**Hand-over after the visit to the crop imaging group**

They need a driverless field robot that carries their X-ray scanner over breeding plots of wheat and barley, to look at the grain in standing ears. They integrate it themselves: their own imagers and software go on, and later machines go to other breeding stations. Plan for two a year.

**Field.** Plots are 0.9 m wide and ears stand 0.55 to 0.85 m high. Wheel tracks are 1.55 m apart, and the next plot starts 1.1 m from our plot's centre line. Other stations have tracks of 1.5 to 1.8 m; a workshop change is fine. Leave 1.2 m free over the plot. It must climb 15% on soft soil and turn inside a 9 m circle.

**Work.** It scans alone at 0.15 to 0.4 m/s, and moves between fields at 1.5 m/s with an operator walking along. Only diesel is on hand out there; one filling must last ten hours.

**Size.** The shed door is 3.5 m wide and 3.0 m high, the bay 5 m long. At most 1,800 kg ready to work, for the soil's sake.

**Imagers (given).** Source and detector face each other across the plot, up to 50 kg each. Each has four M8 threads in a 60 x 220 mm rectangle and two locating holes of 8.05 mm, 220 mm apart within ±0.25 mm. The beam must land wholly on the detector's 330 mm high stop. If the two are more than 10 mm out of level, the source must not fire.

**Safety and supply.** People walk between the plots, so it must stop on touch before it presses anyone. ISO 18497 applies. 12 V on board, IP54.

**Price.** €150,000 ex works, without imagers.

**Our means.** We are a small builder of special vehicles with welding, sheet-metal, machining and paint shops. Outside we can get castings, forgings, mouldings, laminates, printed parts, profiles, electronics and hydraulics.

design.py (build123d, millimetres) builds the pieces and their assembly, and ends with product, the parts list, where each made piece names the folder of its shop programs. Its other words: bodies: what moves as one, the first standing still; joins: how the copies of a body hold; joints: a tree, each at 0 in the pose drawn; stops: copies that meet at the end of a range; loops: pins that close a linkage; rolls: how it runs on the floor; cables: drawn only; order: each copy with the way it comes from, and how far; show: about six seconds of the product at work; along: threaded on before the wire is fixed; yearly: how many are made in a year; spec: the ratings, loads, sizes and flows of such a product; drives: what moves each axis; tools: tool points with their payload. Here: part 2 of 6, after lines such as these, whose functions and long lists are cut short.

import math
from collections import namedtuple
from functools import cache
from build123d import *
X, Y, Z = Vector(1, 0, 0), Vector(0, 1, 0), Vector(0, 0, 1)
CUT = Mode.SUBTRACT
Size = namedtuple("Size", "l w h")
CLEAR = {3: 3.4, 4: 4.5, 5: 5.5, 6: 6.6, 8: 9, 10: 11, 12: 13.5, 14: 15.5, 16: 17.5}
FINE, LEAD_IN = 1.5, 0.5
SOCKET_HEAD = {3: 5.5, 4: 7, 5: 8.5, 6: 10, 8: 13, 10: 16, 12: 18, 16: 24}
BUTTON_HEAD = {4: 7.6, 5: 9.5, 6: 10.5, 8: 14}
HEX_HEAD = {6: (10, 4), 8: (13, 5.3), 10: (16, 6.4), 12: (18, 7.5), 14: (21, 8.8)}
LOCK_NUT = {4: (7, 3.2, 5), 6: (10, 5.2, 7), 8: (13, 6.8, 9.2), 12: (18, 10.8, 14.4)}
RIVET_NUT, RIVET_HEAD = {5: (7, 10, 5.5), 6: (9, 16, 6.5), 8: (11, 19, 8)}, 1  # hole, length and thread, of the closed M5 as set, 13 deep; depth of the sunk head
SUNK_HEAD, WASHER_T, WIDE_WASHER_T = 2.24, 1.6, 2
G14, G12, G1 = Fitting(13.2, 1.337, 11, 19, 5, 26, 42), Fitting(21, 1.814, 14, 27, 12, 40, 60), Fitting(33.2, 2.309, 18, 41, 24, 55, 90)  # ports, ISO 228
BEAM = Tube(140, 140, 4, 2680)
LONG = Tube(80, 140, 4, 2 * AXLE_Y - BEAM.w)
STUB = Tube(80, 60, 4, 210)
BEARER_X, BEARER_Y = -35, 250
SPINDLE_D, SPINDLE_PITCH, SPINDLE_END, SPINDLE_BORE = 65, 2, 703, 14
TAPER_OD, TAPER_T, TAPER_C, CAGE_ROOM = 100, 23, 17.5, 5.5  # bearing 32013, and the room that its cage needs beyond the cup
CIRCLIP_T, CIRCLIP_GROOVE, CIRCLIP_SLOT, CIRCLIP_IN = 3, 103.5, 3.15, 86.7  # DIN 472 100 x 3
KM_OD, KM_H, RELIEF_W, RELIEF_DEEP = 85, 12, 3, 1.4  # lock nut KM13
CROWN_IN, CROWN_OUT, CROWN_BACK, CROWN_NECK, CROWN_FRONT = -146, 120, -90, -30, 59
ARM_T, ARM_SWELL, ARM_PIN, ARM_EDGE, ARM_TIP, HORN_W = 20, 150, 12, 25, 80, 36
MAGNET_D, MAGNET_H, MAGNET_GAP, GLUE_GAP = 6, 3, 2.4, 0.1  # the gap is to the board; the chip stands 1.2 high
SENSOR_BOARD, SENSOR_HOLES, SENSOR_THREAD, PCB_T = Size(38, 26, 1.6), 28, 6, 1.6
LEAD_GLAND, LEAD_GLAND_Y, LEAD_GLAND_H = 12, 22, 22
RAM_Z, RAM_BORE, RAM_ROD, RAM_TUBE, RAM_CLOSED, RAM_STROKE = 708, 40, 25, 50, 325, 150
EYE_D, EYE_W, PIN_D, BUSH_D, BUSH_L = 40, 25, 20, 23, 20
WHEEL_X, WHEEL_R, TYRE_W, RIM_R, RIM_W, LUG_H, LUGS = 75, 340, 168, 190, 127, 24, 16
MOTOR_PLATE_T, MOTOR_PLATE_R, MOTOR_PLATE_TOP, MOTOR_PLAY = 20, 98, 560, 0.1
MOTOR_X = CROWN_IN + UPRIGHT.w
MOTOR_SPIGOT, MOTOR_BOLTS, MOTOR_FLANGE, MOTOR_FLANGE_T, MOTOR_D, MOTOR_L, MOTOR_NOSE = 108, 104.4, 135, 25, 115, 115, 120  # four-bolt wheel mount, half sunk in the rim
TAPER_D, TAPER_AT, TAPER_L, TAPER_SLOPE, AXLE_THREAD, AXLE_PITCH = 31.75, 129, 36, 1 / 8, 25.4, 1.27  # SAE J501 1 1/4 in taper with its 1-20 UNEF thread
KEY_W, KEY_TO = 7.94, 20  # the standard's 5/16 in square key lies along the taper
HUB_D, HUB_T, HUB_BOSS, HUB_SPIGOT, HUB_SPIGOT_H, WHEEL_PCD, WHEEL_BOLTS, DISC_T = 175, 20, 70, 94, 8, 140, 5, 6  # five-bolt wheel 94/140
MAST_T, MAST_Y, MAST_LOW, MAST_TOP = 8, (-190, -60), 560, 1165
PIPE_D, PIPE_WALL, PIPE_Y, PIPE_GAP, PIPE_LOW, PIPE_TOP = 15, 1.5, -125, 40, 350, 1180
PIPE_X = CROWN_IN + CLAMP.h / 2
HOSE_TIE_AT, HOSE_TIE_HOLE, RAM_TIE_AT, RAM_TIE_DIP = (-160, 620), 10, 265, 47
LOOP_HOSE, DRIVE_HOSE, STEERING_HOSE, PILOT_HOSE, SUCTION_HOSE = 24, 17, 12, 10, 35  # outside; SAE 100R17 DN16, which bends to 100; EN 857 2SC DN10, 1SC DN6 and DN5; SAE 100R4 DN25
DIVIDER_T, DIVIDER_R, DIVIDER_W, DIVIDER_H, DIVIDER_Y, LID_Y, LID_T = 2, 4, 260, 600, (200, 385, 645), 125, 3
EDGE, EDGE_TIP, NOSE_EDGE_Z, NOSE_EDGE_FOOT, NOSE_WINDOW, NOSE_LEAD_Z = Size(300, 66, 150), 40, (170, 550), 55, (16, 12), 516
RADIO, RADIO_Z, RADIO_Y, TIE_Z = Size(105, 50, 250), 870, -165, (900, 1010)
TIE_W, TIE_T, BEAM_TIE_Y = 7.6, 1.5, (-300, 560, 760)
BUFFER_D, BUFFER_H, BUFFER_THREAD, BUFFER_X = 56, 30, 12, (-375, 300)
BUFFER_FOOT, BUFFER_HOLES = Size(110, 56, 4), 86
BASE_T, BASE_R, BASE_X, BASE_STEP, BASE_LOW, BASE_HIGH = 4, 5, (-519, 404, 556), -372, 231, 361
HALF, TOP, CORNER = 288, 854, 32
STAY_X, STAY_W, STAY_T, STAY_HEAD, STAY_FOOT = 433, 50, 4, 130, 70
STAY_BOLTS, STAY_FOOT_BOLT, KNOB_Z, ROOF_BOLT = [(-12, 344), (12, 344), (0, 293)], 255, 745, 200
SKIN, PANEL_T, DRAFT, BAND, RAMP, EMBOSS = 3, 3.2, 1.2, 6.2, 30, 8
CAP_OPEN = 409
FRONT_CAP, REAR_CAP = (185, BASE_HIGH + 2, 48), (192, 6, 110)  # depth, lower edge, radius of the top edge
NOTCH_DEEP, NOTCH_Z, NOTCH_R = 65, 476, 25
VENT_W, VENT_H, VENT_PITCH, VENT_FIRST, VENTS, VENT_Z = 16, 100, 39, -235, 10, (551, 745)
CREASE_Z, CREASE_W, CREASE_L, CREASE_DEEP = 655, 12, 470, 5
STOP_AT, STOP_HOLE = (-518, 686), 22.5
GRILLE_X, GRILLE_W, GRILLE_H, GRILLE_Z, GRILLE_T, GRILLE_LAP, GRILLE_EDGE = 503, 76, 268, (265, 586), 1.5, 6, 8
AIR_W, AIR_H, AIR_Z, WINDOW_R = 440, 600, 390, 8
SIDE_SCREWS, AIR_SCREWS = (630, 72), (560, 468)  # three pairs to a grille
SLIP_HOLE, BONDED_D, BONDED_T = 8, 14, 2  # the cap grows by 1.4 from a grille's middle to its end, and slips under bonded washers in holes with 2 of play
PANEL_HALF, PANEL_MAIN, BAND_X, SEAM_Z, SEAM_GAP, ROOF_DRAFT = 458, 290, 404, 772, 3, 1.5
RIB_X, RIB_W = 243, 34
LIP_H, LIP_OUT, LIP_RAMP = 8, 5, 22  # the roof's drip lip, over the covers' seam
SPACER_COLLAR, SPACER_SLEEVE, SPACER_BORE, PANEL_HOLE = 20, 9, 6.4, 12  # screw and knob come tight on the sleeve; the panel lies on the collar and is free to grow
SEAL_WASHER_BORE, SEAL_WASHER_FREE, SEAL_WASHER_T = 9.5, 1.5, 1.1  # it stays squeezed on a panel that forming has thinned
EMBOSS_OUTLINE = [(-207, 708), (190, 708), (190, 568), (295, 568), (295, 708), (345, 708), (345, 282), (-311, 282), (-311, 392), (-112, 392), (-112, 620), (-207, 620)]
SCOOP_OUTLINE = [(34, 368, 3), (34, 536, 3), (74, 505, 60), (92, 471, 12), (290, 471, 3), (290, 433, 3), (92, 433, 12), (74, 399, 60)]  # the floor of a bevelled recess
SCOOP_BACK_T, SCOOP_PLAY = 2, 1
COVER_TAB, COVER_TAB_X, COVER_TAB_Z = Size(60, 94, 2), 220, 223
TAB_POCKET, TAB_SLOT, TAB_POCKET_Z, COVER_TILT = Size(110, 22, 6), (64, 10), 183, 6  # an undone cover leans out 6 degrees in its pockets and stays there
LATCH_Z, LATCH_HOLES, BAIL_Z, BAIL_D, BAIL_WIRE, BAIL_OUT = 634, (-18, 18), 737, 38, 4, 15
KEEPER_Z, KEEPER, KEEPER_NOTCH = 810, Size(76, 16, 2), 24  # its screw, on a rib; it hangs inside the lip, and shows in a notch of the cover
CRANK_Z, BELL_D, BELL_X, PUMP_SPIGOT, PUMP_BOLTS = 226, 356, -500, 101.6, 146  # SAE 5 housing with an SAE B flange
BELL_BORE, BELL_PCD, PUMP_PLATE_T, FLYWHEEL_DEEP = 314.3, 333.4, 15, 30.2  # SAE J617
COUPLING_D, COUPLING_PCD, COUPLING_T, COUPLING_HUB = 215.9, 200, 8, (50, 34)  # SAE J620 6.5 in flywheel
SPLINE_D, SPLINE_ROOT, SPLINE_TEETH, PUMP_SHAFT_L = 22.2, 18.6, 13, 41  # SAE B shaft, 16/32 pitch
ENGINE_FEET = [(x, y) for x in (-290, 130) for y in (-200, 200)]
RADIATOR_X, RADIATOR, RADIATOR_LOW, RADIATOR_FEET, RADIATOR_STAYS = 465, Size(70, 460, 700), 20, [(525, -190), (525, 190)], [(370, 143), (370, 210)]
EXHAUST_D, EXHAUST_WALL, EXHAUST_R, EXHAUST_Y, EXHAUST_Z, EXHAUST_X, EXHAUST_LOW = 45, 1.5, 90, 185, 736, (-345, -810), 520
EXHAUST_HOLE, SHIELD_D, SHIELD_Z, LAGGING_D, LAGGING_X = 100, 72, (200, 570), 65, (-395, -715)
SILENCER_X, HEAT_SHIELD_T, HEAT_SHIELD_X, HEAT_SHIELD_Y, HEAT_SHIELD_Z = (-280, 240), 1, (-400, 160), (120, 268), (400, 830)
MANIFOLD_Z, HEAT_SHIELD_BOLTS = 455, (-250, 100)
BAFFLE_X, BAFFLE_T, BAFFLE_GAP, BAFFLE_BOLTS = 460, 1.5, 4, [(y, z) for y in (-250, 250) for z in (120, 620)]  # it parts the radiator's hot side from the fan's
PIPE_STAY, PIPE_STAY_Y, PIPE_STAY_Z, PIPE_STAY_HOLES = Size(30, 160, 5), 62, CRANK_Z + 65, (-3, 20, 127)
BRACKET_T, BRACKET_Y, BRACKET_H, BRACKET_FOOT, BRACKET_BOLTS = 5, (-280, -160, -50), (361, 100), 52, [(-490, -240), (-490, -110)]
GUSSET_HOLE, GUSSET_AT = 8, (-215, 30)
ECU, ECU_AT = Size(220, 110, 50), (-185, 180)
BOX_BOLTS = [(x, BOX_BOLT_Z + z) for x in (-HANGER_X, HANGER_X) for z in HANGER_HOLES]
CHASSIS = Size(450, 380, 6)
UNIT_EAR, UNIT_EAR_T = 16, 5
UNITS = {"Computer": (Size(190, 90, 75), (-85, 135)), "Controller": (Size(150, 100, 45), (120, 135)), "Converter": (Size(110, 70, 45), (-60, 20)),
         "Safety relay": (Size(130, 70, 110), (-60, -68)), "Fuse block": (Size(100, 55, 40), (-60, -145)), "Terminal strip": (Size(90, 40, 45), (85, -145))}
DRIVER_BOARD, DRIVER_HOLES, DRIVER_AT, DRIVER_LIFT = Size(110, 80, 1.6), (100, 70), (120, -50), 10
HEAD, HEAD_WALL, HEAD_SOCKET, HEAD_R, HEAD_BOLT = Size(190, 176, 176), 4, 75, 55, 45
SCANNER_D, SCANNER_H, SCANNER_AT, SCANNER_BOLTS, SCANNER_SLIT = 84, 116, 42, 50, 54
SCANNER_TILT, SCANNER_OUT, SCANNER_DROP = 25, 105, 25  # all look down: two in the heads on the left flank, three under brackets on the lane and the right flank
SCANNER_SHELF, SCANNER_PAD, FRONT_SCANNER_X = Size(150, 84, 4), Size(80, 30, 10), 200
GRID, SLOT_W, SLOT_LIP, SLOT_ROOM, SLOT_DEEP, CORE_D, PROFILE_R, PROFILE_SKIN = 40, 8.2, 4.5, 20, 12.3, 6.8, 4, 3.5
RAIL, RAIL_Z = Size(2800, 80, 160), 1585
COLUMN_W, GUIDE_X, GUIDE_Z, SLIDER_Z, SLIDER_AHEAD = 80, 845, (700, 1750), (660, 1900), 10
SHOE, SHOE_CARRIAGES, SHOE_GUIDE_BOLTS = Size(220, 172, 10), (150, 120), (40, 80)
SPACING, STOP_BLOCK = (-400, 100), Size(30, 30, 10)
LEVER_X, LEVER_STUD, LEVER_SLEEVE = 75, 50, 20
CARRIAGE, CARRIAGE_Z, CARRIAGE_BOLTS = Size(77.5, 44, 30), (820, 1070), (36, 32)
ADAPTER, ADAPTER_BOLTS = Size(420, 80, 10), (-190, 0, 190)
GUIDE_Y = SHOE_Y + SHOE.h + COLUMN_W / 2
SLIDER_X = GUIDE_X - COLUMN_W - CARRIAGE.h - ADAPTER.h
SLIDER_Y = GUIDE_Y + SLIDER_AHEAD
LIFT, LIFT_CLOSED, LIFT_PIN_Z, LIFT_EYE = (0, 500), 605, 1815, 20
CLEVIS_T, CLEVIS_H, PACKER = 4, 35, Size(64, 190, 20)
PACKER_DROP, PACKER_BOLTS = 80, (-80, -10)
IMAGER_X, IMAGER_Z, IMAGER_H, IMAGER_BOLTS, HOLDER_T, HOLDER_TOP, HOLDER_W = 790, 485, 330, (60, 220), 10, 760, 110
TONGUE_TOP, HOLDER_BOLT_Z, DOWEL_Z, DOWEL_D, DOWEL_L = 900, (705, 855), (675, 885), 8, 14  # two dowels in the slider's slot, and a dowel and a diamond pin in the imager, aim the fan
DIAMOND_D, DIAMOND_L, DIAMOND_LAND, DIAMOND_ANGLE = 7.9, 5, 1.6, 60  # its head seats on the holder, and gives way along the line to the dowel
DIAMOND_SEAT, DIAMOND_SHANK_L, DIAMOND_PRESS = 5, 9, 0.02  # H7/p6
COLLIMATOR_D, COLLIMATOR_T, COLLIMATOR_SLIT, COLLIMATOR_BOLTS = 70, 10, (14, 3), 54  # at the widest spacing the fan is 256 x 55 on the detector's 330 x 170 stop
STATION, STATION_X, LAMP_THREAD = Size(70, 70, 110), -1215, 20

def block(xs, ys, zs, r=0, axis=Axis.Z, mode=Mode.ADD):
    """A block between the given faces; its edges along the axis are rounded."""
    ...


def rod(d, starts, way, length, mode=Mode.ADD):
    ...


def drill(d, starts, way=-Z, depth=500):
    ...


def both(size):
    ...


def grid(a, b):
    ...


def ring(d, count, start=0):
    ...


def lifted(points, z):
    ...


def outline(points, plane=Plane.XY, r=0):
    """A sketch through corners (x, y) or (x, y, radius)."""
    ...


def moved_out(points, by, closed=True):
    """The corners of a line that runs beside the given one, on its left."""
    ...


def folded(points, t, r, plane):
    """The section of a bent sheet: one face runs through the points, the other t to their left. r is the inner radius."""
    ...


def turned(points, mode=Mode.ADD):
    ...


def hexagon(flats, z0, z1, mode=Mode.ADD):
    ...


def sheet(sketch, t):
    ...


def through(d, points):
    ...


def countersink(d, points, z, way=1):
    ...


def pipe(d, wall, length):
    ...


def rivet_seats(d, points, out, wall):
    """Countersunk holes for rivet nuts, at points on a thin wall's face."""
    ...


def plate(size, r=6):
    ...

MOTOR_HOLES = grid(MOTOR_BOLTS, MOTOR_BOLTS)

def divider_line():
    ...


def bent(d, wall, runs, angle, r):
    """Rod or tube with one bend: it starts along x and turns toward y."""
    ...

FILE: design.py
# Capsule

BASE_NUTS = grid(2 * STAY_X, 2 * STAY_FOOT_BOLT) + RADIATOR_FEET + BRACKET_BOLTS


def make_capsule_base():
    left, wall_end, right = BASE_X
    with BuildPart() as base:
        extrude(folded([(HALF, BASE_HIGH), (HALF, 0), (-HALF, 0), (-HALF, BASE_HIGH)], BASE_T, BASE_R, Plane.YZ.offset(left)), right - left, dir=X)
        block((BASE_STEP, right), both(3 * HALF), (BASE_LOW, BASE_HIGH), mode=CUT)
        for side in (1, -1):
            block((wall_end, right), (side * (HALF - 2 * BASE_T), side * 2 * HALF), (-BASE_T, BASE_HIGH), mode=CUT)
        through(CLEAR[10], [(x, y) for x in BUFFER_X for y in both(2 * BEARER_Y)])
        through(CLEAR[12], ENGINE_FEET)
        rivet_seats(8, lifted(BASE_NUTS, 0), Z, BASE_T)
        drill(CLEAR[6], [(x - STAY_X, -2 * HALF, z) for x, z in STAY_BOLTS] + [(x, -2 * HALF, z) for x, z in RADIATOR_STAYS], Y, 4 * HALF)
    return base.part


def make_capsule_stay():
    with BuildPart() as stay:
        extrude(folded([(HALF - STAY_FOOT, 0), (HALF, 0), (HALF, TOP, CORNER - STAY_T), (HALF - STAY_HEAD, TOP)], STAY_T, BASE_R, Plane.YZ), STAY_W / 2, both=True)
        drill(CLEAR[8], [(0, STAY_FOOT_BOLT, 0)], Z, STAY_T)
        drill(CLEAR[6], [(x, HALF, z) for x, z in STAY_BOLTS], -Y, STAY_T)
        rivet_seats(6, [(0, ROOF_BOLT, TOP)], Z, STAY_T)
        rivet_seats(6, [(0, HALF, KNOB_Z)], Y, STAY_T)
    return stay.part


SLOPE = math.tan(math.radians(DRAFT))
CAP_HALF = HALF + 0.1 + (PANEL_HALF - CAP_OPEN) * SLOPE
CAP_TOP = CAP_HALF + TOP - HALF


def cap_form(shape, grow, skirt=0):
    """The inside of an end cap, or with grow its outside. It is drawn from its rim along z; y is up."""
    depth, low, edge = shape
    half, top, bottom, run = CAP_HALF + grow, CAP_TOP + grow, low - 50 - grow, 60
    face = depth - SKIN + grow
    with BuildPart() as form:
        extrude(outline([(bottom - run * SLOPE, -run), (top + run * SLOPE, -run), (top - face * SLOPE, face, edge + grow), (bottom + face * SLOPE, face, 45 + grow)], Plane.YZ), 2 * half, both=True)
        extrude(outline([(-half - run * SLOPE, -run), (half + run * SLOPE, -run), (half - 2 * face * SLOPE, 2 * face), (-half + 2 * face * SLOPE, 2 * face)], Plane.XZ), 2 * top, both=True, mode=Mode.INTERSECT)
        fillet([e for side in form.faces().sort_by(Axis.X)[0:1] + form.faces().sort_by(Axis.X)[-1:] for e in side.edges() if e.center().Z > 1 - run], CORNER + grow)
        block(both(4 * half), both(4 * top), (-run, -skirt), mode=CUT)
        if shape is FRONT_CAP:
            step = (SKIN - grow) * math.tan(math.pi / 8)
            with BuildSketch(Plane.XY.offset(face - CREASE_DEEP)):
                with Locations((0, CREASE_Z)):
                    SlotCenterToCenter(CREASE_L, CREASE_W + 2 * step)
            extrude(amount=CREASE_DEEP + 1, taper=-45, mode=CUT)
    return form.part


def cap_shell(shape):
    add(cap_form(shape, SKIN))
    add(cap_form(shape, 0, 1), mode=CUT)
    block(both(4 * HALF), (-TOP, shape[1]), both(TOP), mode=CUT)
    drill(SPACER_COLLAR + 1, [(2 * HALF, KNOB_Z, STAY_X - CAP_OPEN)], -X, 4 * HALF)
    drill(SPACER_COLLAR + 1, [(x, TOP - 20, STAY_X - CAP_OPEN) for x in both(2 * ROOF_BOLT)], Y)


def cap_side(z, side=1, grow=SKIN):
    """The plane of a cap's drafted flank, at z from its rim."""
    return Plane((side * (CAP_HALF + grow - z * SLOPE), 0, z), Y, (side, 0, SLOPE))


VENT_PLACES = [(VENT_FIRST + k * VENT_PITCH, z) for z in VENT_Z for k in range(VENTS)]


def make_pump_end_cap():
    depth = FRONT_CAP[0]
    with BuildPart() as cap:
        cap_shell(FRONT_CAP)
        block(both(4 * HALF), (0, NOTCH_Z), (depth - NOTCH_DEEP, 2 * depth), NOTCH_R, Axis.X, CUT)
        with BuildSketch(Plane.XY.offset(depth - 2 * SKIN)):
            with Locations(*[(-y, z) for y, z in VENT_PLACES]):
                SlotOverall(VENT_H, VENT_W, rotation=90)
            with Locations((-EXHAUST_Y, EXHAUST_Z)):
                Circle(EXHAUST_HOLE / 2)
        extrude(amount=3 * SKIN, mode=CUT)
        flank = cap_side(-STOP_AT[0] - CAP_OPEN)
        drill(STOP_HOLE, [flank.origin + Y * STOP_AT[1] + flank.z_dir], -flank.z_dir, 3 * SKIN)
    return cap.part


def three_pairs(height, width):
    return [(z, y) for z in (0, *both(height)) for y in both(width)]


def grille_seats():
    """Where each grille lies on the radiator end cap's inside, and its screws; x is up and z points out."""
    flanks = [cap_side(GRILLE_X - CAP_OPEN, side, 0) for side in (1, -1)]
    return [("Air grille", Plane((0, AIR_Z, REAR_CAP[0] - SKIN), Y, Z), three_pairs(*AIR_SCREWS)),
            *(("Side grille", Plane(flank.origin + Y * sum(GRILLE_Z) / 2, Y, flank.z_dir), three_pairs(*SIDE_SCREWS)) for flank in flanks)]


def make_radiator_end_cap():
    depth, along = REAR_CAP[0], GRILLE_X - CAP_OPEN
    with BuildPart() as cap:
        cap_shell(REAR_CAP)
        block(both(AIR_W), (AIR_Z - AIR_H / 2, AIR_Z + AIR_H / 2), (depth - 2 * SKIN, depth), WINDOW_R, mode=CUT)
        for z in GRILLE_Z:
            block(both(4 * HALF), (z - GRILLE_H / 2, z + GRILLE_H / 2), (along - GRILLE_W / 2, along + GRILLE_W / 2), WINDOW_R, Axis.X, CUT)
        for _, seat, screws in grille_seats():
            drill(SLIP_HOLE, [seat.from_local_coords((*p, -1)) for p in screws], seat.z_dir, 2 * SKIN)
    return cap.part


def grille(windows, height, width, slot, pitch, screws):
    with BuildPart() as mesh:
        with BuildSketch():
            RectangleRounded(max(screws[0] + 2 * GRILLE_EDGE, height + 2 * GRILLE_LAP), screws[1] + 2 * GRILLE_EDGE, 5)
            with Locations(*[(z, 0) for z in windows]), GridLocations(height / 2, pitch, 2, int(width / pitch)):
                SlotOverall(height / 2 - 8, slot, mode=CUT)
        extrude(amount=GRILLE_T / 2, both=True)
        through(CLEAR[4], three_pairs(*screws))
    return mesh.part


def make_side_grille():
    return grille(both(GRILLE_Z[1] - GRILLE_Z[0]), GRILLE_H, GRILLE_W, 5, 12, SIDE_SCREWS)


def make_air_grille():
    return grille([0], AIR_H, AIR_W, 12, 24, AIR_SCREWS)


BAND_HALF = PANEL_MAIN + BAND
SPACER_L, BAND_EDGE, RAMP_RUN = BAND_HALF - PANEL_T - HALF, BAND_X - SKIN, BAND / math.tan(math.radians(RAMP))
SPACER_TOP = SPACER_L + PANEL_T + SEAL_WASHER_T


def roof_form(inset, run=0):
    """The outside of the roof, or with inset its inside: a band at each end and a rib over each latch."""
    shift, low, lean = inset * math.tan(math.radians(RAMP / 2)), SEAM_Z + SEAM_GAP - run, math.tan(math.radians(ROOF_DRAFT))
    rib, knee = RIB_W / 2 - shift, SEAM_Z + SEAM_GAP + LIP_H - inset * math.tan(math.radians(LIP_RAMP / 2))
    half_run = [(RIB_X - rib - RAMP_RUN, 0), (RIB_X - rib, BAND), (RIB_X + rib, BAND), (RIB_X + rib + RAMP_RUN, 0), (BAND_EDGE - RAMP_RUN + shift, 0), (BAND_EDGE + shift, BAND), (PANEL_HALF + run, BAND)]
    sections = []
    for x, rise in [(-x, rise) for x, rise in half_run[::-1]] + half_run:
        grow = PANEL_MAIN - HALF + rise - inset
        half, top, r = HALF + grow, TOP + grow, CORNER + grow
        flare = BAND - rise + LIP_OUT
        side = [(half + out + (top - r - z) * lean, z) for out, z in ((flare, low), (flare, knee), (0, knee + flare / math.tan(math.radians(LIP_RAMP))))] + [(half - r * lean, top, r)]
        sections.append(outline(side + [(-y, *rest) for y, *rest in side[::-1]], Plane.YZ.offset(x)))
    with BuildPart() as form:
        loft(sections, ruled=True)
    return form.part


def roof_side(side):
    """The plane of a rib's flank, where its keeper sits."""
    lean = math.tan(math.radians(ROOF_DRAFT))
    return Plane((0, side * (BAND_HALF + (TOP - CORNER - KEEPER_Z) * lean), KEEPER_Z), X, (0, side, lean))


def make_roof():
    with BuildPart() as roof:
        add(roof_form(0))
        add(roof_form(PANEL_T, 1), mode=CUT)
        drill(PANEL_HOLE, lifted(grid(2 * STAY_X, 2 * ROOF_BOLT), TOP), Z)
        for flank in (roof_side(1), roof_side(-1)):
            drill(CLEAR[4], [flank.origin + X * x + flank.z_dir for x in both(2 * RIB_X)], -flank.z_dir, 3 * SKIN)
    return roof.part


def scoop_outline(out, z=0):
    return outline([(x, y, r - math.copysign(1, turn) * out) for (x, y, turn), (*_, r) in zip(moved_out(SCOOP_OUTLINE, out), SCOOP_OUTLINE)], Plane.XY.offset(z))


def cover_form(inset, run=0):
    """The outside of a service cover, or with inset its inside; z = 0 is its main face, y is up."""
    shift, low, high, half = inset * math.tan(math.pi / 8), BASE_LOW + 2 - run, SEAM_Z + run, PANEL_HALF + run
    edge = BAND_EDGE + inset * math.tan(math.radians(RAMP / 2))
    side = [(edge - RAMP_RUN, -inset), (edge, BAND - inset), (half, BAND - inset), (half, -20 - run)]
    with BuildPart() as form:
        extrude(outline(side + [(-x, z) for x, z in side[::-1]], Plane.XZ.offset(-low)), high - low, dir=Y)
        levels = [(EMBOSS - shift, -inset), (-shift, EMBOSS - inset)]
        loft([outline([(x, y, 14 - math.copysign(1, turn) * out) for x, y, turn in moved_out(EMBOSS_OUTLINE, out)], Plane.XY.offset(z)) for out, z in levels], ruled=True)
        loft([scoop_outline(out, z) for out, z in ((shift, -inset), (shift + EMBOSS + 1, EMBOSS + 1 - inset))], ruled=True, mode=CUT)
    return form.part


def cover(notch):
    """Both covers come off one forming tool; only the notch for the base's step changes ends."""
    with BuildPart() as panel:
        add(cover_form(0))
        add(cover_form(PANEL_T, 1), mode=CUT)
        block((-notch * 2 * PANEL_HALF, notch * (BASE_STEP + SEAM_GAP)), (0, BASE_HIGH + SEAM_GAP), both(50), WINDOW_R, mode=CUT)
        for x in both(2 * RIB_X):
            block((x - KEEPER_NOTCH / 2, x + KEEPER_NOTCH / 2), (KEEPER_Z - KEEPER.l, TOP), both(50), WINDOW_R, mode=CUT)
        through(PANEL_HOLE, [(x, KNOB_Z) for x in both(2 * STAY_X)])
        through(CLEAR[4], [(x, LATCH_Z + z) for x in both(2 * RIB_X) for z in LATCH_HOLES])
    return panel.part


def make_service_cover():
    return cover(1)


def make_inner_cover():
    return cover(-1)


def make_scoop_back():
    """Of the cover's own plastic and bonded to it all over, so both grow alike."""
    with BuildPart() as back:
        extrude(scoop_outline(-SCOOP_PLAY), SCOOP_BACK_T, dir=Z)
    return back.part


def make_cover_spacer():
    collar, sleeve, bore = SPACER_COLLAR / 2, SPACER_SLEEVE / 2, SPACER_BORE / 2
    with BuildPart() as spacer:
        turned([(bore, 0), (collar, 0), (collar, SPACER_L), (sleeve, SPACER_L), (sleeve, SPACER_TOP - 0.3), (sleeve - 0.3, SPACER_TOP), (bore, SPACER_TOP)])
    return spacer.part


def make_cover_tab():
    with BuildPart() as tab:
        plate(COVER_TAB)
    return tab.part


def make_tab_pocket():
    """It stands out from the base's wall, which is y = 0."""
    (outer, slot), deep = (TAB_POCKET.l / 2, TAB_SLOT[0] / 2), TAB_SLOT[1]
    side = [(slot, deep, 2), (slot, 0), (outer, 0), (outer, TAB_POCKET.w, 8)]
    with BuildPart() as pocket:
        sheet(outline(side + [(-x, *rest) for x, *rest in side[::-1]]), TAB_POCKET.h)
    return pocket.part


def make_radiator_baffle():
    outer, inner, top, r = HALF - BAFFLE_GAP, RADIATOR.w / 2 + 1, TOP - BAFFLE_GAP, CORNER - BAFFLE_GAP
    side = [(inner, RADIATOR_LOW + RADIATOR.h + 1, 3), (inner, 1), (outer, 1), (outer, top, r)]
    with BuildPart() as baffle:
        sheet(outline(side + [(-x, *rest) for x, *rest in side[::-1]]), BAFFLE_T)
        through(CLEAR[6], BAFFLE_BOLTS)
    return baffle.part


HEAT_SHIELD_SEATS = [Vector(x, HEAT_SHIELD_Y[1], z) for z in (MANIFOLD_Z, EXHAUST_Z) for x in HEAT_SHIELD_BOLTS]


def make_heat_shield():
    """It stands between manifold, silencer and clamp and the capsule, with moving air on both sides."""
    (left, right), (inner, outer), (low, top) = HEAT_SHIELD_X, HEAT_SHIELD_Y, HEAT_SHIELD_Z
    with BuildPart() as shield:
        extrude(folded([(inner, top), (outer, top), (outer, low)], HEAT_SHIELD_T, 2 * HEAT_SHIELD_T, Plane.YZ.offset(left)), right - left, dir=X)
        drill(CLEAR[6], HEAT_SHIELD_SEATS, Y, HEAT_SHIELD_T)
    return shield.part


def make_corner_bracket():
    (outer, strip, toe), (high, low), x = BRACKET_Y, BRACKET_H, BASE_X[0] - BRACKET_T
    with BuildPart() as bracket:
        extrude(folded([(x, high), (x, 0), (x + BRACKET_FOOT, 0)], BRACKET_T, BASE_R, Plane.XZ.offset(-outer)), toe - outer, dir=Y)
        extrude(outline([(strip, high), (strip, low, 20), (toe, low - 65), (toe, high)], Plane.YZ.offset(x)), BRACKET_T, dir=X, mode=CUT)
        through(CLEAR[8], BRACKET_BOLTS)
        drill(5, [(x, ECU_AT[0], ECU_AT[1] + z) for z in both(ECU.l + UNIT_EAR)], X, BRACKET_T)
        drill(GUSSET_HOLE, [(x, *GUSSET_AT)], X, BRACKET_T)
    return bracket.part


EXHAUST_RUN = (EXHAUST_X[0] - EXHAUST_X[1], EXHAUST_Z - EXHAUST_LOW)


def make_tail_pipe():
    return bent(EXHAUST_D, EXHAUST_WALL, EXHAUST_RUN, 90, EXHAUST_R)


def make_exhaust_stay():
    with BuildPart() as stay:
        plate(PIPE_STAY)
        through(CLEAR[8], [(0, y - PIPE_STAY_Y) for y in PIPE_STAY_HOLES])
    return stay.part


# Control box

DRIVER_BOLTS = [(DRIVER_AT[0] + x, DRIVER_AT[1] + y) for x, y in grid(*DRIVER_HOLES)]


def ears(size, at=(0, 0)):
    return [(at[0] + x, at[1]) for x in both(size.l + UNIT_EAR)]


def make_chassis_plate():
    with BuildPart() as chassis:
        plate(CHASSIS, 25)
        through(CLEAR[8], BOX_BOLTS)
        through(5, [p for size, at in UNITS.values() for p in ears(size, at)])
        through(3, DRIVER_BOLTS)
    return chassis.part


def make_driver_board():
    with BuildPart() as board:
        block(both(DRIVER_BOARD.l), both(DRIVER_BOARD.w), (0, PCB_T))
        through(3.2, grid(*DRIVER_HOLES))
    return board.part


HEAD_EYE = Plane((-SCANNER_AT, 0, -3), X.rotate(Axis.Y, -SCANNER_TILT), Z.rotate(Axis.Y, -SCANNER_TILT))  # the scanner's middle and the plane that it sweeps
HEAD_SEAT, HEAD_ROOF = SCANNER_H / 2 + 2, 10
HEAD_SCREWS = [HEAD_EYE.from_local_coords((0, y, HEAD_SEAT + HEAD_ROOF)) for y in both(SCANNER_BOLTS)]


def make_guard_head():
    """It slips over the beam's end, which is x = 0; a safety scanner hangs in it and looks down on the left flank."""
    nose, socket, room = HEAD_SOCKET - HEAD.l, BEAM.w + 1, SCANNER_D / 2 + 2
    side_view = lambda x, z: (HEAD_EYE.from_local_coords((x, 0, z)).X, HEAD_EYE.from_local_coords((x, 0, z)).Z)
    with BuildPart() as head:
        block((nose, HEAD.l), both(HEAD.w), both(HEAD.h), HEAD_R, None)
        block((HEAD_SOCKET, HEAD.l), both(HEAD.w), both(HEAD.h), mode=CUT)
        block((-2 * HEAD_WALL, HEAD_SOCKET), both(socket + 4 * HEAD_WALL), both(socket + 4 * HEAD_WALL), 16, Axis.X)
        block((0, HEAD_SOCKET), both(socket), both(socket), 2 * BEAM.wall, Axis.X, CUT)
        drill(2 * room, [HEAD_EYE.origin + HEAD_EYE.z_dir * HEAD_SEAT], -HEAD_EYE.z_dir, SCANNER_H + 1)
        top, low = side_view(room, HEAD_SEAT), side_view(-room, HEAD_SEAT - SCANNER_H)
        extrude(outline([side_view(0, HEAD_SEAT), top, (0, top[1]), (0, low[1]), low], Plane.XZ), room + 1, both=True, mode=CUT)  # the way in
        with BuildSketch(Plane(HEAD_EYE.origin, HEAD_EYE.x_dir, Y)):
            with Locations((SCANNER_D / 4 - HEAD.l / 2, 0)):
                RectangleRounded(HEAD.l, SCANNER_SLIT, 12)
        extrude(amount=HEAD.w, both=True, mode=CUT)
        through(CLEAR[6], [(HEAD_BOLT, 0)])
        for way in (1, -1):
            drill(13, [(HEAD_BOLT, 0, way * (socket / 2 + 7.5))], Z * way)
        drill(CLEAR[5], HEAD_SCREWS, -HEAD_EYE.z_dir, HEAD_ROOF + 1)
        drill(11, HEAD_SCREWS, HEAD_EYE.z_dir)
    return head.part


SHELF = Y.rotate(Axis.X, -SCANNER_TILT)
SHELF_UP = X.cross(SHELF)
SCANNER_SEAT = SHELF * SCANNER_OUT - Z * SCANNER_DROP


def make_scanner_bracket():
    """Its back is y = 0, with the origin between its screws."""
    tip = SHELF * SCANNER_SHELF.l - Z * SCANNER_DROP
    with BuildPart() as bracket:
        extrude(folded([(0, SCANNER_PAD.w / 2), (0, -SCANNER_DROP), (tip.Y, tip.Z)], SCANNER_SHELF.h, SCANNER_SHELF.h, Plane.YZ), SCANNER_SHELF.w / 2, both=True)
        drill(CLEAR[8], [(x, 0, 0) for x in both(GRID)], Y, SCANNER_SHELF.h)
        drill(CLEAR[5], [SCANNER_SEAT + X * x for x in both(SCANNER_BOLTS)], SHELF_UP, SCANNER_SHELF.h)
    return bracket.part


# Sensor rail and columns

def slots(size):
    return [GRID * (k + 0.5) - size / 2 for k in range(round(size / GRID))]

@cache
def profile_section(w, h):
    slot = [(SLOT_W / 2, 1), (SLOT_W / 2, -SLOT_LIP), (SLOT_ROOM / 2, -SLOT_LIP), (SLOT_ROOM / 2, -7.5), (4.7, -SLOT_DEEP)]
    groove_section = outline(slot + [(-x, y) for x, y in slot[::-1]])
    with BuildSketch() as section:
        RectangleRounded(w, h, PROFILE_R)
        for turn, (along, out) in zip((0, 90, 180, 270), ((w, h), (h, w)) * 2):
            with Locations(*[Rot(0, 0, turn) * Pos(x, out / 2) for x in slots(along)]):
                add(groove_section, mode=CUT)
        with Locations(*[(x, y) for x in slots(w) for y in slots(h)]):
            Circle(CORE_D / 2, mode=CUT)
        RectangleRounded(w - 53, h - 53, 2, mode=CUT)
        with Locations(*[(0, y + GRID / 2) for y in slots(h)[:-1]]):
            RectangleRounded(w - 2 * PROFILE_SKIN, 14, 2, mode=CUT)
        RectangleRounded(14, h - 2 * PROFILE_SKIN, 2, mode=CUT)
    return section.sketch


def make_sensor_rail():
    with BuildPart() as rail:
        extrude(profile_section(RAIL.w, RAIL.h), RAIL.l / 2, both=True)
        drill(8, [(x, slots(RAIL.h)[-1], RAIL.l / 2) for x in both(GRID)], -Z, LAMP_THREAD)
    return rail.part


def make_guide_column():
    with BuildPart() as column:
        extrude(profile_section(COLUMN_W, COLUMN_W), GUIDE_Z[1] - GUIDE_Z[0])
        drill(8, [(x, -GRID / 2, GUIDE_Z[1] - GUIDE_Z[0]) for x in both(GRID)], -Z, LAMP_THREAD)
    return column.part


ADAPTER_Z = sum(CARRIAGE_Z) / 2


def make_slider_column():
    with BuildPart() as column:
        extrude(profile_section(COLUMN_W, COLUMN_W), SLIDER_Z[1] - SLIDER_Z[0])
        drill(CLEAR[8], [(-COLUMN_W, 0, ADAPTER_Z + z - SLIDER_Z[0]) for z in ADAPTER_BOLTS], X)
    return column.part


SHOE_BOLTS = [(x + dx, z + dz) for x, z in grid(*SHOE_CARRIAGES) for dx, dz in grid(*CARRIAGE_BOLTS)]


def make_column_shoe():
    with BuildPart() as shoe:
        plate(SHOE)
        through(CLEAR[5], SHOE_BOLTS)
        through(CLEAR[8], [(x, -GRID / 2) for x in both(2 * LEVER_X)])  # the outboard one takes the lever
        countersink(8, grid(*SHOE_GUIDE_BOLTS), SHOE.h / 2)
    return shoe.part


def make_stop_block():
    with BuildPart() as stop:
        plate(STOP_BLOCK, 3)
        through(CLEAR[8], [(0, 0)])
    return stop.part


TRACK_Y = GUIDE_Y + GRID / 2
ADAPTER_HOLES = [(TRACK_Y - SLIDER_Y + y, z - ADAPTER_Z + dz) for z in CARRIAGE_Z for dz, y in grid(*CARRIAGE_BOLTS)]


def make_carriage_plate():
    with BuildPart() as adapter:
        plate(Size(ADAPTER.w, ADAPTER.l, ADAPTER.h))
        countersink(5, ADAPTER_HOLES, ADAPTER.h / 2)
        through(8, [(0, z) for z in ADAPTER_BOLTS])
    return adapter.part


LIFT_LOW_Z = LIFT_PIN_Z - LIFT_CLOSED - LIFT[1]
HOLDER_BOLTS = [(SLIDER_X + x, z) for x in both(GRID) for z in HOLDER_BOLT_Z]
IMAGER_HOLES = [(IMAGER_X + x, IMAGER_Z + z) for x, z in grid(*IMAGER_BOLTS)]
DOWELS = [(SLIDER_X + GRID / 2, z) for z in DOWEL_Z]
IMAGER_DOWEL, IMAGER_DIAMOND = [(IMAGER_X, IMAGER_Z + z) for z in both(IMAGER_BOLTS[1])]


def make_imager_holder():
    (inner, tongue), outer, low, neck = (SLIDER_X + x for x in both(COLUMN_W)), GUIDE_X + COLUMN_W / 2, IMAGER_Z - IMAGER_H / 2, SLIDER_Z[0]
    a, b = (IMAGER_X + x for x in both(HOLDER_W))
    with BuildPart() as holder:
        sheet(outline([(a, low), (b, low), (b, neck - 50), (outer, neck), (outer, HOLDER_TOP), (tongue, HOLDER_TOP), (tongue, TONGUE_TOP), (inner, TONGUE_TOP), (inner, neck), (a, neck - 50)], r=10), HOLDER_T)
        through(CLEAR[8], HOLDER_BOLTS + IMAGER_HOLES)
        through(DOWEL_D, DOWELS + [IMAGER_DOWEL])
        through(DIAMOND_SEAT, [IMAGER_DIAMOND])
        through(6, [(GUIDE_X + x, LIFT_LOW_Z) for x in both(GRID)])
    return holder.part


def make_packer():
    with BuildPart() as packer:
        plate(PACKER, 4)
        through(6, [(x, PACKER_DROP) for x in both(GRID)])
        through(CLEAR[8], [(x, z) for x in both(GRID) for z in PACKER_BOLTS])
    return packer.part


def make_collimator():
    r = COLLIMATOR_D / 2
    with BuildPart() as slit:
        turned([(0, 0), (r, 0), (r, COLLIMATOR_T - 1), (r - 1, COLLIMATOR_T), (0, COLLIMATOR_T)])
        with BuildSketch():
            SlotOverall(*COLLIMATOR_SLIT)
        extrude(amount=COLLIMATOR_T, mode=CUT)
        through(CLEAR[5], [(0, y) for y in both(COLLIMATOR_BOLTS)])
    return slit.part


# Bought parts: standard ones to their catalogue sizes; engine, hydraulic and electric units by estimated envelopes

def shank(d, length):
    turned([(0, 0), (d / 2, 0), (d / 2, 0.6 - length), (d / 2 - 0.6, -length), (0, -length)])


def make_cap_screw(d, length):
    r = SOCKET_HEAD[d] / 2
    with BuildPart() as screw:
        shank(d, length)
        turned([(0, 0), (r, 0), (r, 0.9 * d), (r - 0.1 * d, d), (0, d)])
        hexagon(0.8 * d, 0.45 * d, d, CUT)
    return screw.part


def make_button_screw(d, length):
    r = BUTTON_HEAD[d] / 2
    with BuildPart() as screw:
        shank(d, length)
        turned([(0, 0), (r, 0), (r, 0.08 * d), (0.75 * r, 0.42 * d, d / 2), (0.42 * r, 0.55 * d), (0, 0.55 * d)])
        hexagon(0.55 * d, 0.25 * d, d, CUT)
    return screw.part


def make_sunk_screw(d, length):
    with BuildPart() as screw:
        shank(d, length)
        turned([(0, 0), (SUNK_HEAD * d / 2, 0), (0, -SUNK_HEAD * d / 2)])
        hexagon(0.6 * d, -0.35 * d, 0, CUT)
    return screw.part


def make_bolt(d, length):
    flats, height = HEX_HEAD[d]
    with BuildPart() as bolt:
        shank(d, length)
        hexagon(flats, 0, height)
    return bolt.part


def make_lock_nut(d):
    flats, height, collar = LOCK_NUT[d]
    with BuildPart() as nut:
        hexagon(flats, 0, height)
        turned([(0, 0), (flats / 2, 0), (0.58 * flats, 0.09 * d), (0.58 * flats, height - 0.09 * d), (flats / 2, height), (0, height)], Mode.INTERSECT)
        turned([(0, height), (0.47 * flats, height), (0.47 * flats, (height + collar) / 2), (0.4 * flats, collar), (0, collar)])
        through(d, [(0, 0)])
    return nut.part


NUT, NUT_RIB, NUT_NECK, NUT_END = Size(22, 13.5, 6.4), 1.2, 7.8, 8


def make_slot_nut(d):
    side = [(NUT_NECK / 2, NUT_RIB), (NUT_NECK / 2, 0), (NUT.w / 2, 0), (NUT.w / 2, -4), (NUT.w / 2 - 2.4, -NUT.h)]
    with BuildPart() as nut:
        extrude(outline(side + [(-y, z) for y, z in side[::-1]], Plane.YZ.offset(-NUT_END)), NUT.l, dir=X)
        rod(3, [(NUT.l - NUT_END - 3, 0, -NUT.h)], -Z, SLOT_DEEP - SLOT_LIP - NUT.h)  # the sprung ball
        through(d, [(0, 0)])
    return nut.part


def make_rivet_nut(d):
    hole, length, thread = RIVET_NUT[d]
    r, neck = hole / 2, d / 2 + 0.5
    end = [(r, -length - 4), (0, -length - 4), (0, -length - 3), (d / 2, -length - 3)] if d == 5 else [(r, -length), (d / 2, -length)]  # M5 is closed
    with BuildPart() as nut:
        turned([(neck, 0), (r + RIVET_HEAD, 0), (r, -RIVET_HEAD), *end, (d / 2, thread - length), (neck, thread - length)])
    return nut.part


def make_spring_pin():
    with BuildPart() as pin:
        pipe(ARM_PIN, 2.5, 2 * ARM_T)
        block((0, ARM_PIN), both(1), (0, 2 * ARM_T), mode=CUT)
    return pin.part


def make_o_ring(bore, cord):
    with BuildPart() as seal:
        Torus((bore + cord) / 2, cord / 2)
    return seal.part


def make_dowel():
    r, end = DOWEL_D / 2, 0.1 * DOWEL_D
    with BuildPart() as pin:
        turned([(0, 0), (r - end, 0), (r, end), (r, DOWEL_L - end), (r - end, DOWEL_L), (0, DOWEL_L)])
    return pin.part


def make_diamond_pin():
    shank_r, r, land, end = (DIAMOND_SEAT + DIAMOND_PRESS) / 2, DIAMOND_D / 2, DIAMOND_LAND / 2, 0.1 * DOWEL_D
    x = math.sqrt(r ** 2 - land ** 2)
    ridge = land + x * math.tan(math.radians(DIAMOND_ANGLE / 2))
    with BuildPart() as pin:
        turned([(0, -DIAMOND_SHANK_L), (shank_r - LEAD_IN, -DIAMOND_SHANK_L), (shank_r, LEAD_IN - DIAMOND_SHANK_L), (shank_r, 0), (r, 0), (r, DIAMOND_L - end), (r - end, DIAMOND_L), (0, DIAMOND_L)])
        for side in (1, -1):  # the flanks leave a land at each end of x
            extrude(outline([(side * a, side * b) for a, b in ((-x, land), (0, ridge), (x, land), (r, r), (-r, r))]), DIAMOND_L, dir=Z, mode=CUT)
    return pin.part


def make_ring(outside, bore, height):
    with BuildPart() as washer:
        pipe(outside, (outside - bore) / 2, height)
    return washer.part


def make_hex_nut(flats, bore, height):
    with BuildPart() as nut:
        hexagon(flats, 0, height)
        through(bore, [(0, 0)])
    return nut.part


RACE_APEX, RACE_ANGLE, ROLLER_LEAN, ROLLER_AT, ROLLER_L = -140, 17, 15.45, 155.5, 15
CAGE_T, CAGE_RIM = 1, 3


def make_bearing_cup():
    slope, r = math.tan(math.radians(RACE_ANGLE)), TAPER_OD / 2
    with BuildPart() as cup:
        turned([(0.03 - RACE_APEX * slope, 0), (r, 0, 1.5), (r, TAPER_C), (0.03 + (TAPER_C - RACE_APEX) * slope, TAPER_C)])
    return cup.part


def make_bearing_cone():
    half = math.radians(RACE_ANGLE - ROLLER_LEAN)
    slope, low, high, r = math.tan(math.radians(ROLLER_LEAN) - half), 3, 18, SPINDLE_D / 2
    small, large = ((z - RACE_APEX) * slope + 0.3 for z in (low, high))
    along, (near, far) = Y.rotate(Axis.Z, -ROLLER_LEAN), (ROLLER_AT + end for end in both(ROLLER_L))
    on_roller = lambda at, out: tuple(Y * RACE_APEX + along * at + along.cross(Z) * out)[:2]
    with BuildPart() as cone:
        turned([(r, 0), (small + 1, 0), (small + 1, low), (small, low), (large, high), (large + 3.3, high), (large + 3.3, TAPER_T), (r, TAPER_T, 1.5)])
        turned([on_roller(at, out * at * math.tan(half)) for at, out in ((near, -1), (near, 1), (far, 1), (far, -1))])
        turned([on_roller(at, out * CAGE_T) for at, out in ((near - CAGE_RIM, 1), (near - CAGE_RIM, 2), (far + CAGE_RIM, 2), (far + CAGE_RIM, 1))])  # their cage
    return cone.part


def make_circlip():
    with BuildPart() as clip:
        pipe(CIRCLIP_GROOVE, (CIRCLIP_GROOVE - CIRCLIP_IN) / 2, CIRCLIP_T)
        block(both(12), (0, TAPER_OD), (0, CIRCLIP_T), mode=CUT)
    return clip.part


def make_shaft_seal(shaft, bore, width):
    r, lip, wall = bore / 2, shaft / 2, width / 5
    with BuildPart() as seal:
        turned([(r, 0), (r, width), (r - wall, width), (r - wall, wall), (lip + 1.5 * wall, wall), (lip + 1.5 * wall, width - wall), (lip + wall / 2, width - wall), (lip, width - 2 * wall), (lip + 0.75 * wall, 0)])
    return seal.part


def make_spindle_nut():
    with BuildPart() as nut:
        pipe(KM_OD, (KM_OD - SPINDLE_D) / 2, KM_H)
        with BuildSketch(), PolarLocations(KM_OD / 2, 4):
            Rectangle(6, 7)
        extrude(amount=KM_H, mode=CUT)
    return nut.part


def make_magnet():
    with BuildPart() as magnet:
        rod(MAGNET_D, [(0, 0, 0)], Z, MAGNET_H)
    return magnet.part


def make_grease_nipple():
    with BuildPart() as nipple:
        turned([(0, -5.5), (3, -5.5), (3, 0), (2.4, 3), (2.4, 6), (3.25, 8), (2.2, 10.5), (0, 10.5)])
        hexagon(7, 0, 3)
    return nipple.part


def make_vent_valve():
    with BuildPart() as valve:
        turned([(0, -5.5), (3, -5.5), (3, 0), (3.5, 0), (3.5, 8, 1), (0, 8)])
        hexagon(8, 0, 5)
    return valve.part


def make_lead_gland():
    with BuildPart() as gland:
        turned([(0, -8), (LEAD_GLAND / 2, -8), (LEAD_GLAND / 2, 5.5), (8.3, 5.5), (8.3, 16), (6, LEAD_GLAND_H), (0, LEAD_GLAND_H)])
        hexagon(15, 0, 3.5)
        through(4, [(0, 0)])
    return gland.part


RAM_NECK, RAM_BASE, RAM_PISTON, RAM_GLAND = 24, 18, 32, 65
RAM_FRONT = RAM_CLOSED - RAM_NECK - 12
RAM_PORTS, RAM_PIPE_D = (RAM_NECK + RAM_BASE + 4, RAM_NECK + RAM_BASE + 64), 10  # both near the base, where it swings least; a pipe leads on to the rod's side


def eye(x, way):
    rod(EYE_D, [(x, 0, -EYE_W / 2)], Z, EYE_W)
    block((x, x + way * RAM_NECK), both(0.8 * EYE_D), both(EYE_W))
    through(BUSH_D, [(x, 0)])


def make_ram_barrel():
    with BuildPart() as barrel:
        rod(RAM_TUBE, [(RAM_NECK, 0, 0)], X, RAM_FRONT - RAM_NECK)
        rod(G14.d + 8, [(x, 0, 0) for x in RAM_PORTS], -Y, RAM_TUBE / 2 + 10)
        rod(RAM_PIPE_D, [(RAM_PORTS[1], 1 - (RAM_TUBE + RAM_PIPE_D) / 2, 0)], X, RAM_FRONT - RAM_GLAND - RAM_PORTS[1])
        rod(RAM_PIPE_D + 4, [(RAM_FRONT - RAM_GLAND, 0, 0)], -Y, RAM_TUBE / 2 + RAM_PIPE_D)
        drill(G14.d, [(x, -RAM_TUBE / 2 + 2, 0) for x in RAM_PORTS], -Y)
        drill(RAM_BORE, [(RAM_NECK + RAM_BASE, 0, 0)], X, RAM_FRONT - RAM_GLAND - RAM_NECK - RAM_BASE)
        drill(RAM_ROD + 0.1, [(RAM_FRONT - RAM_GLAND, 0, 0)], X)
        eye(0, 1)
    return barrel.part


def make_ram_rod():
    with BuildPart() as piston:
        rod(RAM_BORE - 0.1, [(RAM_NECK + RAM_BASE, 0, 0)], X, RAM_PISTON)
        rod(RAM_ROD, [(RAM_NECK + RAM_BASE, 0, 0)], X, RAM_CLOSED - 2 * RAM_NECK - RAM_BASE + 2)
        eye(RAM_CLOSED, -1)
    return piston.part


SHAFT_D, SHAFT_IN, GEROTOR_D, GEROTOR_Z, BRAKE_Z, AXLE_NUT_H = 40, -100, 76, (-65, -20), (-100, -75), 16
PORT_Z, PORT_BLOCK, PILOT_PORTS = PIPE_X - MOTOR_X, Size(212, 60, 34), (-174, -198)  # the small ports: brake and case drain
AXLE_END = TAPER_AT + TAPER_L
UNION_FLATS, UNION_NUT, UNION_SEAT, UNION_L, FERRULE_L, NIPPLE_L = 27, 17, 14, 28, 75, 30
UNION_WAY, UNION_TURN = (X + Z).normalized(), -45  # on the mast the unions are turned back, along their circle round the steering axis, so that they never point at the leg


def make_motor_housing():
    with BuildPart() as motor:
        block(both(MOTOR_FLANGE), both(MOTOR_FLANGE), (-MOTOR_FLANGE_T, 0), 16)
        turned([(0, -MOTOR_L), (MOTOR_D / 2 - 6, -MOTOR_L), (MOTOR_D / 2, 6 - MOTOR_L), (MOTOR_D / 2, 0), (MOTOR_SPIGOT / 2, 0), (MOTOR_SPIGOT / 2, MOTOR_PLATE_T + 2), (45, MOTOR_PLATE_T + 6), (42, MOTOR_NOSE), (0, MOTOR_NOSE)])
        block((0, PORT_BLOCK.l), both(PORT_BLOCK.w), (PORT_Z - PORT_BLOCK.h / 2, PORT_Z + PORT_BLOCK.h / 2), 5)
        drill(SHAFT_D + 0.1, [(0, 0, SHAFT_IN - 0.1)], Z)
        for low, high in (GEROTOR_Z, BRAKE_Z):
            drill(GEROTOR_D + 1, [(0, 0, low - 0.1)], Z, high - low + 0.2)
        through(CLEAR[12], MOTOR_HOLES)
        for x in both(PIPE_GAP):  # union nuts; the unused pair is blanked
            sheet(outline([(x - PIPE_Y + u, PORT_Z + v) for u, v in ring(UNION_FLATS / math.cos(math.pi / 6), 6)], Plane.XZ), PORT_BLOCK.w + 2 * UNION_NUT)
        for way in (1, -1):
            drill(PIPE_D, [(-PIPE_Y + x, way * (PIPE_LOW - WHEEL_R), PORT_Z) for x in both(PIPE_GAP)], Y * way)
            drill(G14.d, [(-y, way * PORT_BLOCK.w / 2, PORT_Z) for y in PILOT_PORTS], -Y * way, G14.thread + 1)
    return motor.part


def make_motor_shaft():
    with BuildPart() as shaft:
        turned([(0, SHAFT_IN), (SHAFT_D / 2, SHAFT_IN), (SHAFT_D / 2, MOTOR_NOSE + 2), (TAPER_D / 2, MOTOR_NOSE + 2), (TAPER_D / 2, TAPER_AT), ((TAPER_D - (TAPER_L - 1) * TAPER_SLOPE) / 2, AXLE_END - 1),
                (AXLE_THREAD / 2, AXLE_END - 1), (AXLE_THREAD / 2, AXLE_END + AXLE_NUT_H + 5), (0, AXLE_END + AXLE_NUT_H + 5)])
        key = [((TAPER_D - along * TAPER_SLOPE + KEY_W) / 2, TAPER_AT + along) for along in (3, TAPER_L - 5)]
        sheet(outline([(0, key[0][1]), *key, (0, key[1][1])], Plane.XZ), KEY_W)
        extrude(outline([p for pair in zip(ring(GEROTOR_D + 12, 6), ring(GEROTOR_D - 24, 6, 30)) for p in pair], Plane.XY.offset(GEROTOR_Z[0]), 8), GEROTOR_Z[1] - GEROTOR_Z[0], dir=Z)
        rod(GEROTOR_D, [(0, 0, z) for z in range(*BRAKE_Z, 7)], Z, 3)
    return shaft.part


DISC_Z = MOTOR_X + AXLE_END - WHEEL_X


def make_rim():
    seat, flange, t = RIM_W / 2, RIM_R + 17, 4
    side = [(RIM_R - 18, 20), (RIM_R, 32), (RIM_R, seat), (flange, seat), (flange, seat + t), (RIM_R - t, seat + t), (RIM_R - t, 34), (RIM_R - 18 - t, 22)]
    with BuildPart() as rim:
        turned(side + [(r, -z) for r, z in side[::-1]])
        turned([(HUB_SPIGOT / 2, DISC_Z), (HUB_D / 2 + 8, DISC_Z), (130, 10), (RIM_R - 20, 10), (RIM_R - 20, 10 + DISC_T), (131, 10 + DISC_T), (HUB_D / 2 + 9, DISC_Z + DISC_T), (HUB_SPIGOT / 2, DISC_Z + DISC_T)])
        through(CLEAR[14], ring(WHEEL_PCD, WHEEL_BOLTS))
    return rim.part


def make_tyre():
    half, seat, crown, rake, lug = TYRE_W / 2, RIM_W / 2, WHEEL_R - LUG_H, 42, 13
    whole = lambda side: side + [(r, -z, *rest) for r, z, *rest in side[::-1]]
    with BuildPart() as bar:
        sheet(outline(whole([(crown - 42, half - 12), (crown - 16, half), (WHEEL_R - 14, half), (WHEEL_R + 3, 10)]), Plane.XZ), 4 * rake)
        Cylinder(WHEEL_R, 2 * TYRE_W, rotation=(0, 0, 180), mode=Mode.INTERSECT)
        extrude(outline([(rake - lug, -10), (rake + lug, -10), (lug - rake, half + 5), (-lug - rake, half + 5)], Plane.YZ.offset(RIM_R)), RIM_R, dir=X, mode=Mode.INTERSECT)
    hands = bar.part, mirror(bar.part, Plane.XY)
    with BuildPart() as tyre:
        turned(whole([(RIM_R, seat), (RIM_R + 18, seat), (RIM_R + 60, half + 3, 70), (crown, half - 10, 35)]))
        add([Rot(0, 0, 180 * k / LUGS - math.degrees(rake / 2 / WHEEL_R)) * hands[k % 2] for k in range(2 * LUGS)])
        turned(whole([(RIM_R - 1, seat - 12), (RIM_R + 20, seat - 12), (RIM_R + 60, half - 16, 50), (crown - 12, half - 28, 25)]), CUT)
    return tyre.part


def make_twin_clamp(size, d, gap, screw):
    with BuildPart() as clamp:
        block(both(size.l), both(size.w), (0, size.h), 4)
        drill(d, [(x, -size.w, size.h / 2) for x in both(gap)], Y)
        through(CLEAR[screw], [(0, 0)])
    return clamp.part


def make_pipe_union():
    """A 45 degree elbow: the hose leaves its ferrule straight, toward the loop."""
    knee, bore = Z * UNION_L, PIPE_D - 2 * PIPE_WALL
    with BuildPart() as union:
        rod(21, [(0, 0, -UNION_SEAT)], Z, UNION_SEAT + UNION_L)
        hexagon(UNION_FLATS, -UNION_SEAT, UNION_NUT - UNION_SEAT)
        block(both(24), both(24), (UNION_L - 12, UNION_L + 12), 8, Axis.Y)
        rod(PIPE_D, [knee], UNION_WAY, FERRULE_L)
        rod(22, [knee + UNION_WAY * FERRULE_L], -UNION_WAY, NIPPLE_L)
        drill(PIPE_D, [(0, 0, 0)])
        drill(bore, [knee + Z * 3])
        drill(bore - 2, [knee], UNION_WAY)
    return union.part


def make_brake_fitting():
    with BuildPart() as fitting:
        shank(G14.d, G14.thread)
        hexagon(G14.flats, 0, 8)
        rod(16, [(0, 0, 0)], Z, NIPPLE_L)
        through(G14.bore, [(0, 0)])
    return fitting.part


def edge_section(back, front):
    return outline([(-EDGE.w / 2, back), (EDGE.w / 2, back), (EDGE_TIP / 2, front, EDGE_TIP / 2), (-EDGE_TIP / 2, front, EDGE_TIP / 2)])


def make_contact_edge():
    with BuildPart() as edge:
        sheet(edge_section(0, EDGE.h), EDGE.l)
    return edge.part


def make_nose_edge():
    """A contact edge whose foot straddles the divider's nose."""
    low, top = NOSE_EDGE_Z
    with BuildPart() as edge:
        extrude(Pos(0, DIVIDER_Y[2], low) * edge_section(-NOSE_EDGE_FOOT, EDGE.h), top - low, dir=Z)
        extrude(outline(divider_line()[1:4], r=DIVIDER_R + DIVIDER_T), top, dir=Z, mode=CUT)
    return edge.part


def make_radio():
    with BuildPart() as radio:
        block((0, RADIO.w), both(RADIO.l), (0, RADIO.h), 5)
    return radio.part


RADIO_X = PIPE_X + PIPE_D / 2


def band(hull):
    """A cable tie, clockwise round the given corners."""
    sheet(outline([p[:2] for p in moved_out(hull, TIE_T)]), TIE_W)
    extrude(outline(hull), TIE_W, both=True, mode=CUT)


MAST_BACK = CROWN_IN - MAST_T
MAST_HULL = [(MAST_BACK, MAST_Y[0]), (MAST_BACK, MAST_Y[1]), (CROWN_IN, MAST_Y[1])]


def make_cable_tie():
    near, far = (RADIO_Y + y for y in both(RADIO.l))
    with BuildPart() as tie:
        band([*MAST_HULL, (RADIO_X + RADIO.w, far), (RADIO_X + RADIO.w, near), (RADIO_X, near)])
        block((MAST_BACK - 90, MAST_BACK), (MAST_Y[0] + 1, MAST_Y[0] + 1 + TIE_T), both(TIE_W))
    return tie.part


def make_mast_tie():
    with BuildPart() as tie:
        band([*MAST_HULL, (RADIO_X, PIPE_Y + PIPE_GAP / 2 + 4), (RADIO_X, MAST_Y[0] - 2), (CROWN_IN + 10, MAST_Y[0] - 7)])
    return tie.part


def make_hose_tie():
    """Through the mast, and round its back edge and the hoses."""
    front = HOSE_TIE_AT[0] - TIE_T / 2
    with BuildPart() as tie:
        band([(MAST_BACK, MAST_Y[0]), (MAST_BACK, front), (RADIO_X, front), (RADIO_X, MAST_Y[0] - 2), (CROWN_IN + 5, MAST_Y[0] - 2)])
    return tie.part


def hoses_on_barrel():
    reach = (RAM_TUBE + STEERING_HOSE) / 2
    return [Vector(math.sqrt(reach ** 2 - y ** 2), y) for y in both(STEERING_HOSE)]


def make_cylinder_tie():
    """Round the barrel and the two hoses that lie along it."""
    barrel, hose, (low, high) = RAM_TUBE / 2, STEERING_HOSE / 2, hoses_on_barrel()
    lean = math.degrees(math.acos((barrel - hose) / (barrel + hose))) + high.get_angle(X)
    with BuildPart() as tie:
        for grow, mode in ((TIE_T, Mode.ADD), (0, CUT)):
            with BuildSketch():
                with BuildLine():
                    arcs = [CenterArc((0, 0), barrel + grow, lean, 360 - 2 * lean), CenterArc(low, hose + grow, -lean, lean), CenterArc(high, hose + grow, 0, lean)]
                    for before, after in zip(arcs, arcs[1:] + arcs[:1]):
                        Line(before @ 1, after @ 0)
                make_face()
            extrude(amount=TIE_W / 2, both=True, mode=mode)
    return tie.part


def make_beam_tie(trunk=False):
    """Round a long beam and the hoses beside it; on the left also round the leads below it."""
    (inner, outer), (low, top) = both(LONG.w), both(LONG.h)
    below = [(-10, -88), (-22, -88), (-34, -79)] if trunk else []
    with BuildPart() as tie:
        band([(inner, top), (outer, top), (90, 37), (90, 13), (outer, low), *below, (inner, low)])
    return tie.part


def make_stub_tie():
    """Slantwise round a stub and the hose bundle that crosses under it."""
    (inner, outer), (low, top) = both(STUB.w * math.sqrt(2) + TIE_W), both(STUB.h)
    with BuildPart() as tie:
        band([(inner, top), (outer, top), (outer, low), (24, -90), (0, -107), (-28, -112), (-50, -99), (inner, low)])
    return tie.part


def make_rubber_mount():
    """Its steel bell closes over the core's flange, so the engine stays on if the rubber tears."""
    with BuildPart() as mount:
        block(both(BUFFER_FOOT.l), both(BUFFER_FOOT.w), (0, BUFFER_FOOT.h), 20)
        turned([(0, 0), (BUFFER_D / 2 - 1, 0), (BUFFER_D / 2 - 2, BUFFER_H - 8, 5), (16, BUFFER_H - 8), (16, BUFFER_H), (0, BUFFER_H)])
        through(CLEAR[8], [(x, 0) for x in both(BUFFER_HOLES)])
        drill(10, [(0, 0, BUFFER_H)], -Z, BUFFER_THREAD)
    return mount.part


FAN_X, FAN_Z, FAN_D, FOOT_H, HEAD_Z = 365, 380, 390, 25, (400, 500)
FILTER_Y, FILTER_Z, FILTER_D, SILENCER_D = -130, 700, 170, 150
BELL_FACE = BELL_X + PUMP_PLATE_T
FLYWHEEL_X = BELL_FACE + FLYWHEEL_DEEP
BELL_BOLTS, FLYWHEEL_BOLTS = ring(BELL_PCD, 8, 22.5), ring(COUPLING_PCD, 6)


def round_crank(x, points):
    return [(x, y, CRANK_Z + z) for y, z in points]


def spline(x, play=0):
    flanks = [(SPLINE_ROOT, -0.3), (SPLINE_D, -0.15), (SPLINE_D, 0.15), (SPLINE_ROOT, 0.3)]
    corners = zip(*[ring(d + play, SPLINE_TEETH, 360 / SPLINE_TEETH * share) for d, share in flanks])
    return outline([(y, CRANK_Z + z) for tooth in corners for y, z in tooth], Plane.YZ.offset(x))


def make_flywheel_coupling():
    with BuildPart() as coupling:
        rod(COUPLING_D, [(FLYWHEEL_X, 0, CRANK_Z)], -X, COUPLING_T)
        rod(COUPLING_HUB[0], [(FLYWHEEL_X, 0, CRANK_Z)], -X, COUPLING_HUB[1])
        extrude(spline(FLYWHEEL_X, 0.1), COUPLING_HUB[1], dir=-X, mode=CUT)
        drill(CLEAR[8], round_crank(FLYWHEEL_X, FLYWHEEL_BOLTS), -X)
    return coupling.part


def make_pump_plate():
    with BuildPart() as flange:
        rod(BELL_D, [(BELL_X, 0, CRANK_Z)], X, PUMP_PLATE_T)
        rod(BELL_BORE - 0.1, [(BELL_FACE, 0, CRANK_Z)], X, 3)
        drill(PUMP_SPIGOT, [(BELL_X, 0, CRANK_Z)], X)
        drill(12, [(BELL_X, y, CRANK_Z) for y in both(PUMP_BOLTS)], X)
        drill(CLEAR[10], round_crank(BELL_X, BELL_BOLTS), X)
    return flange.part
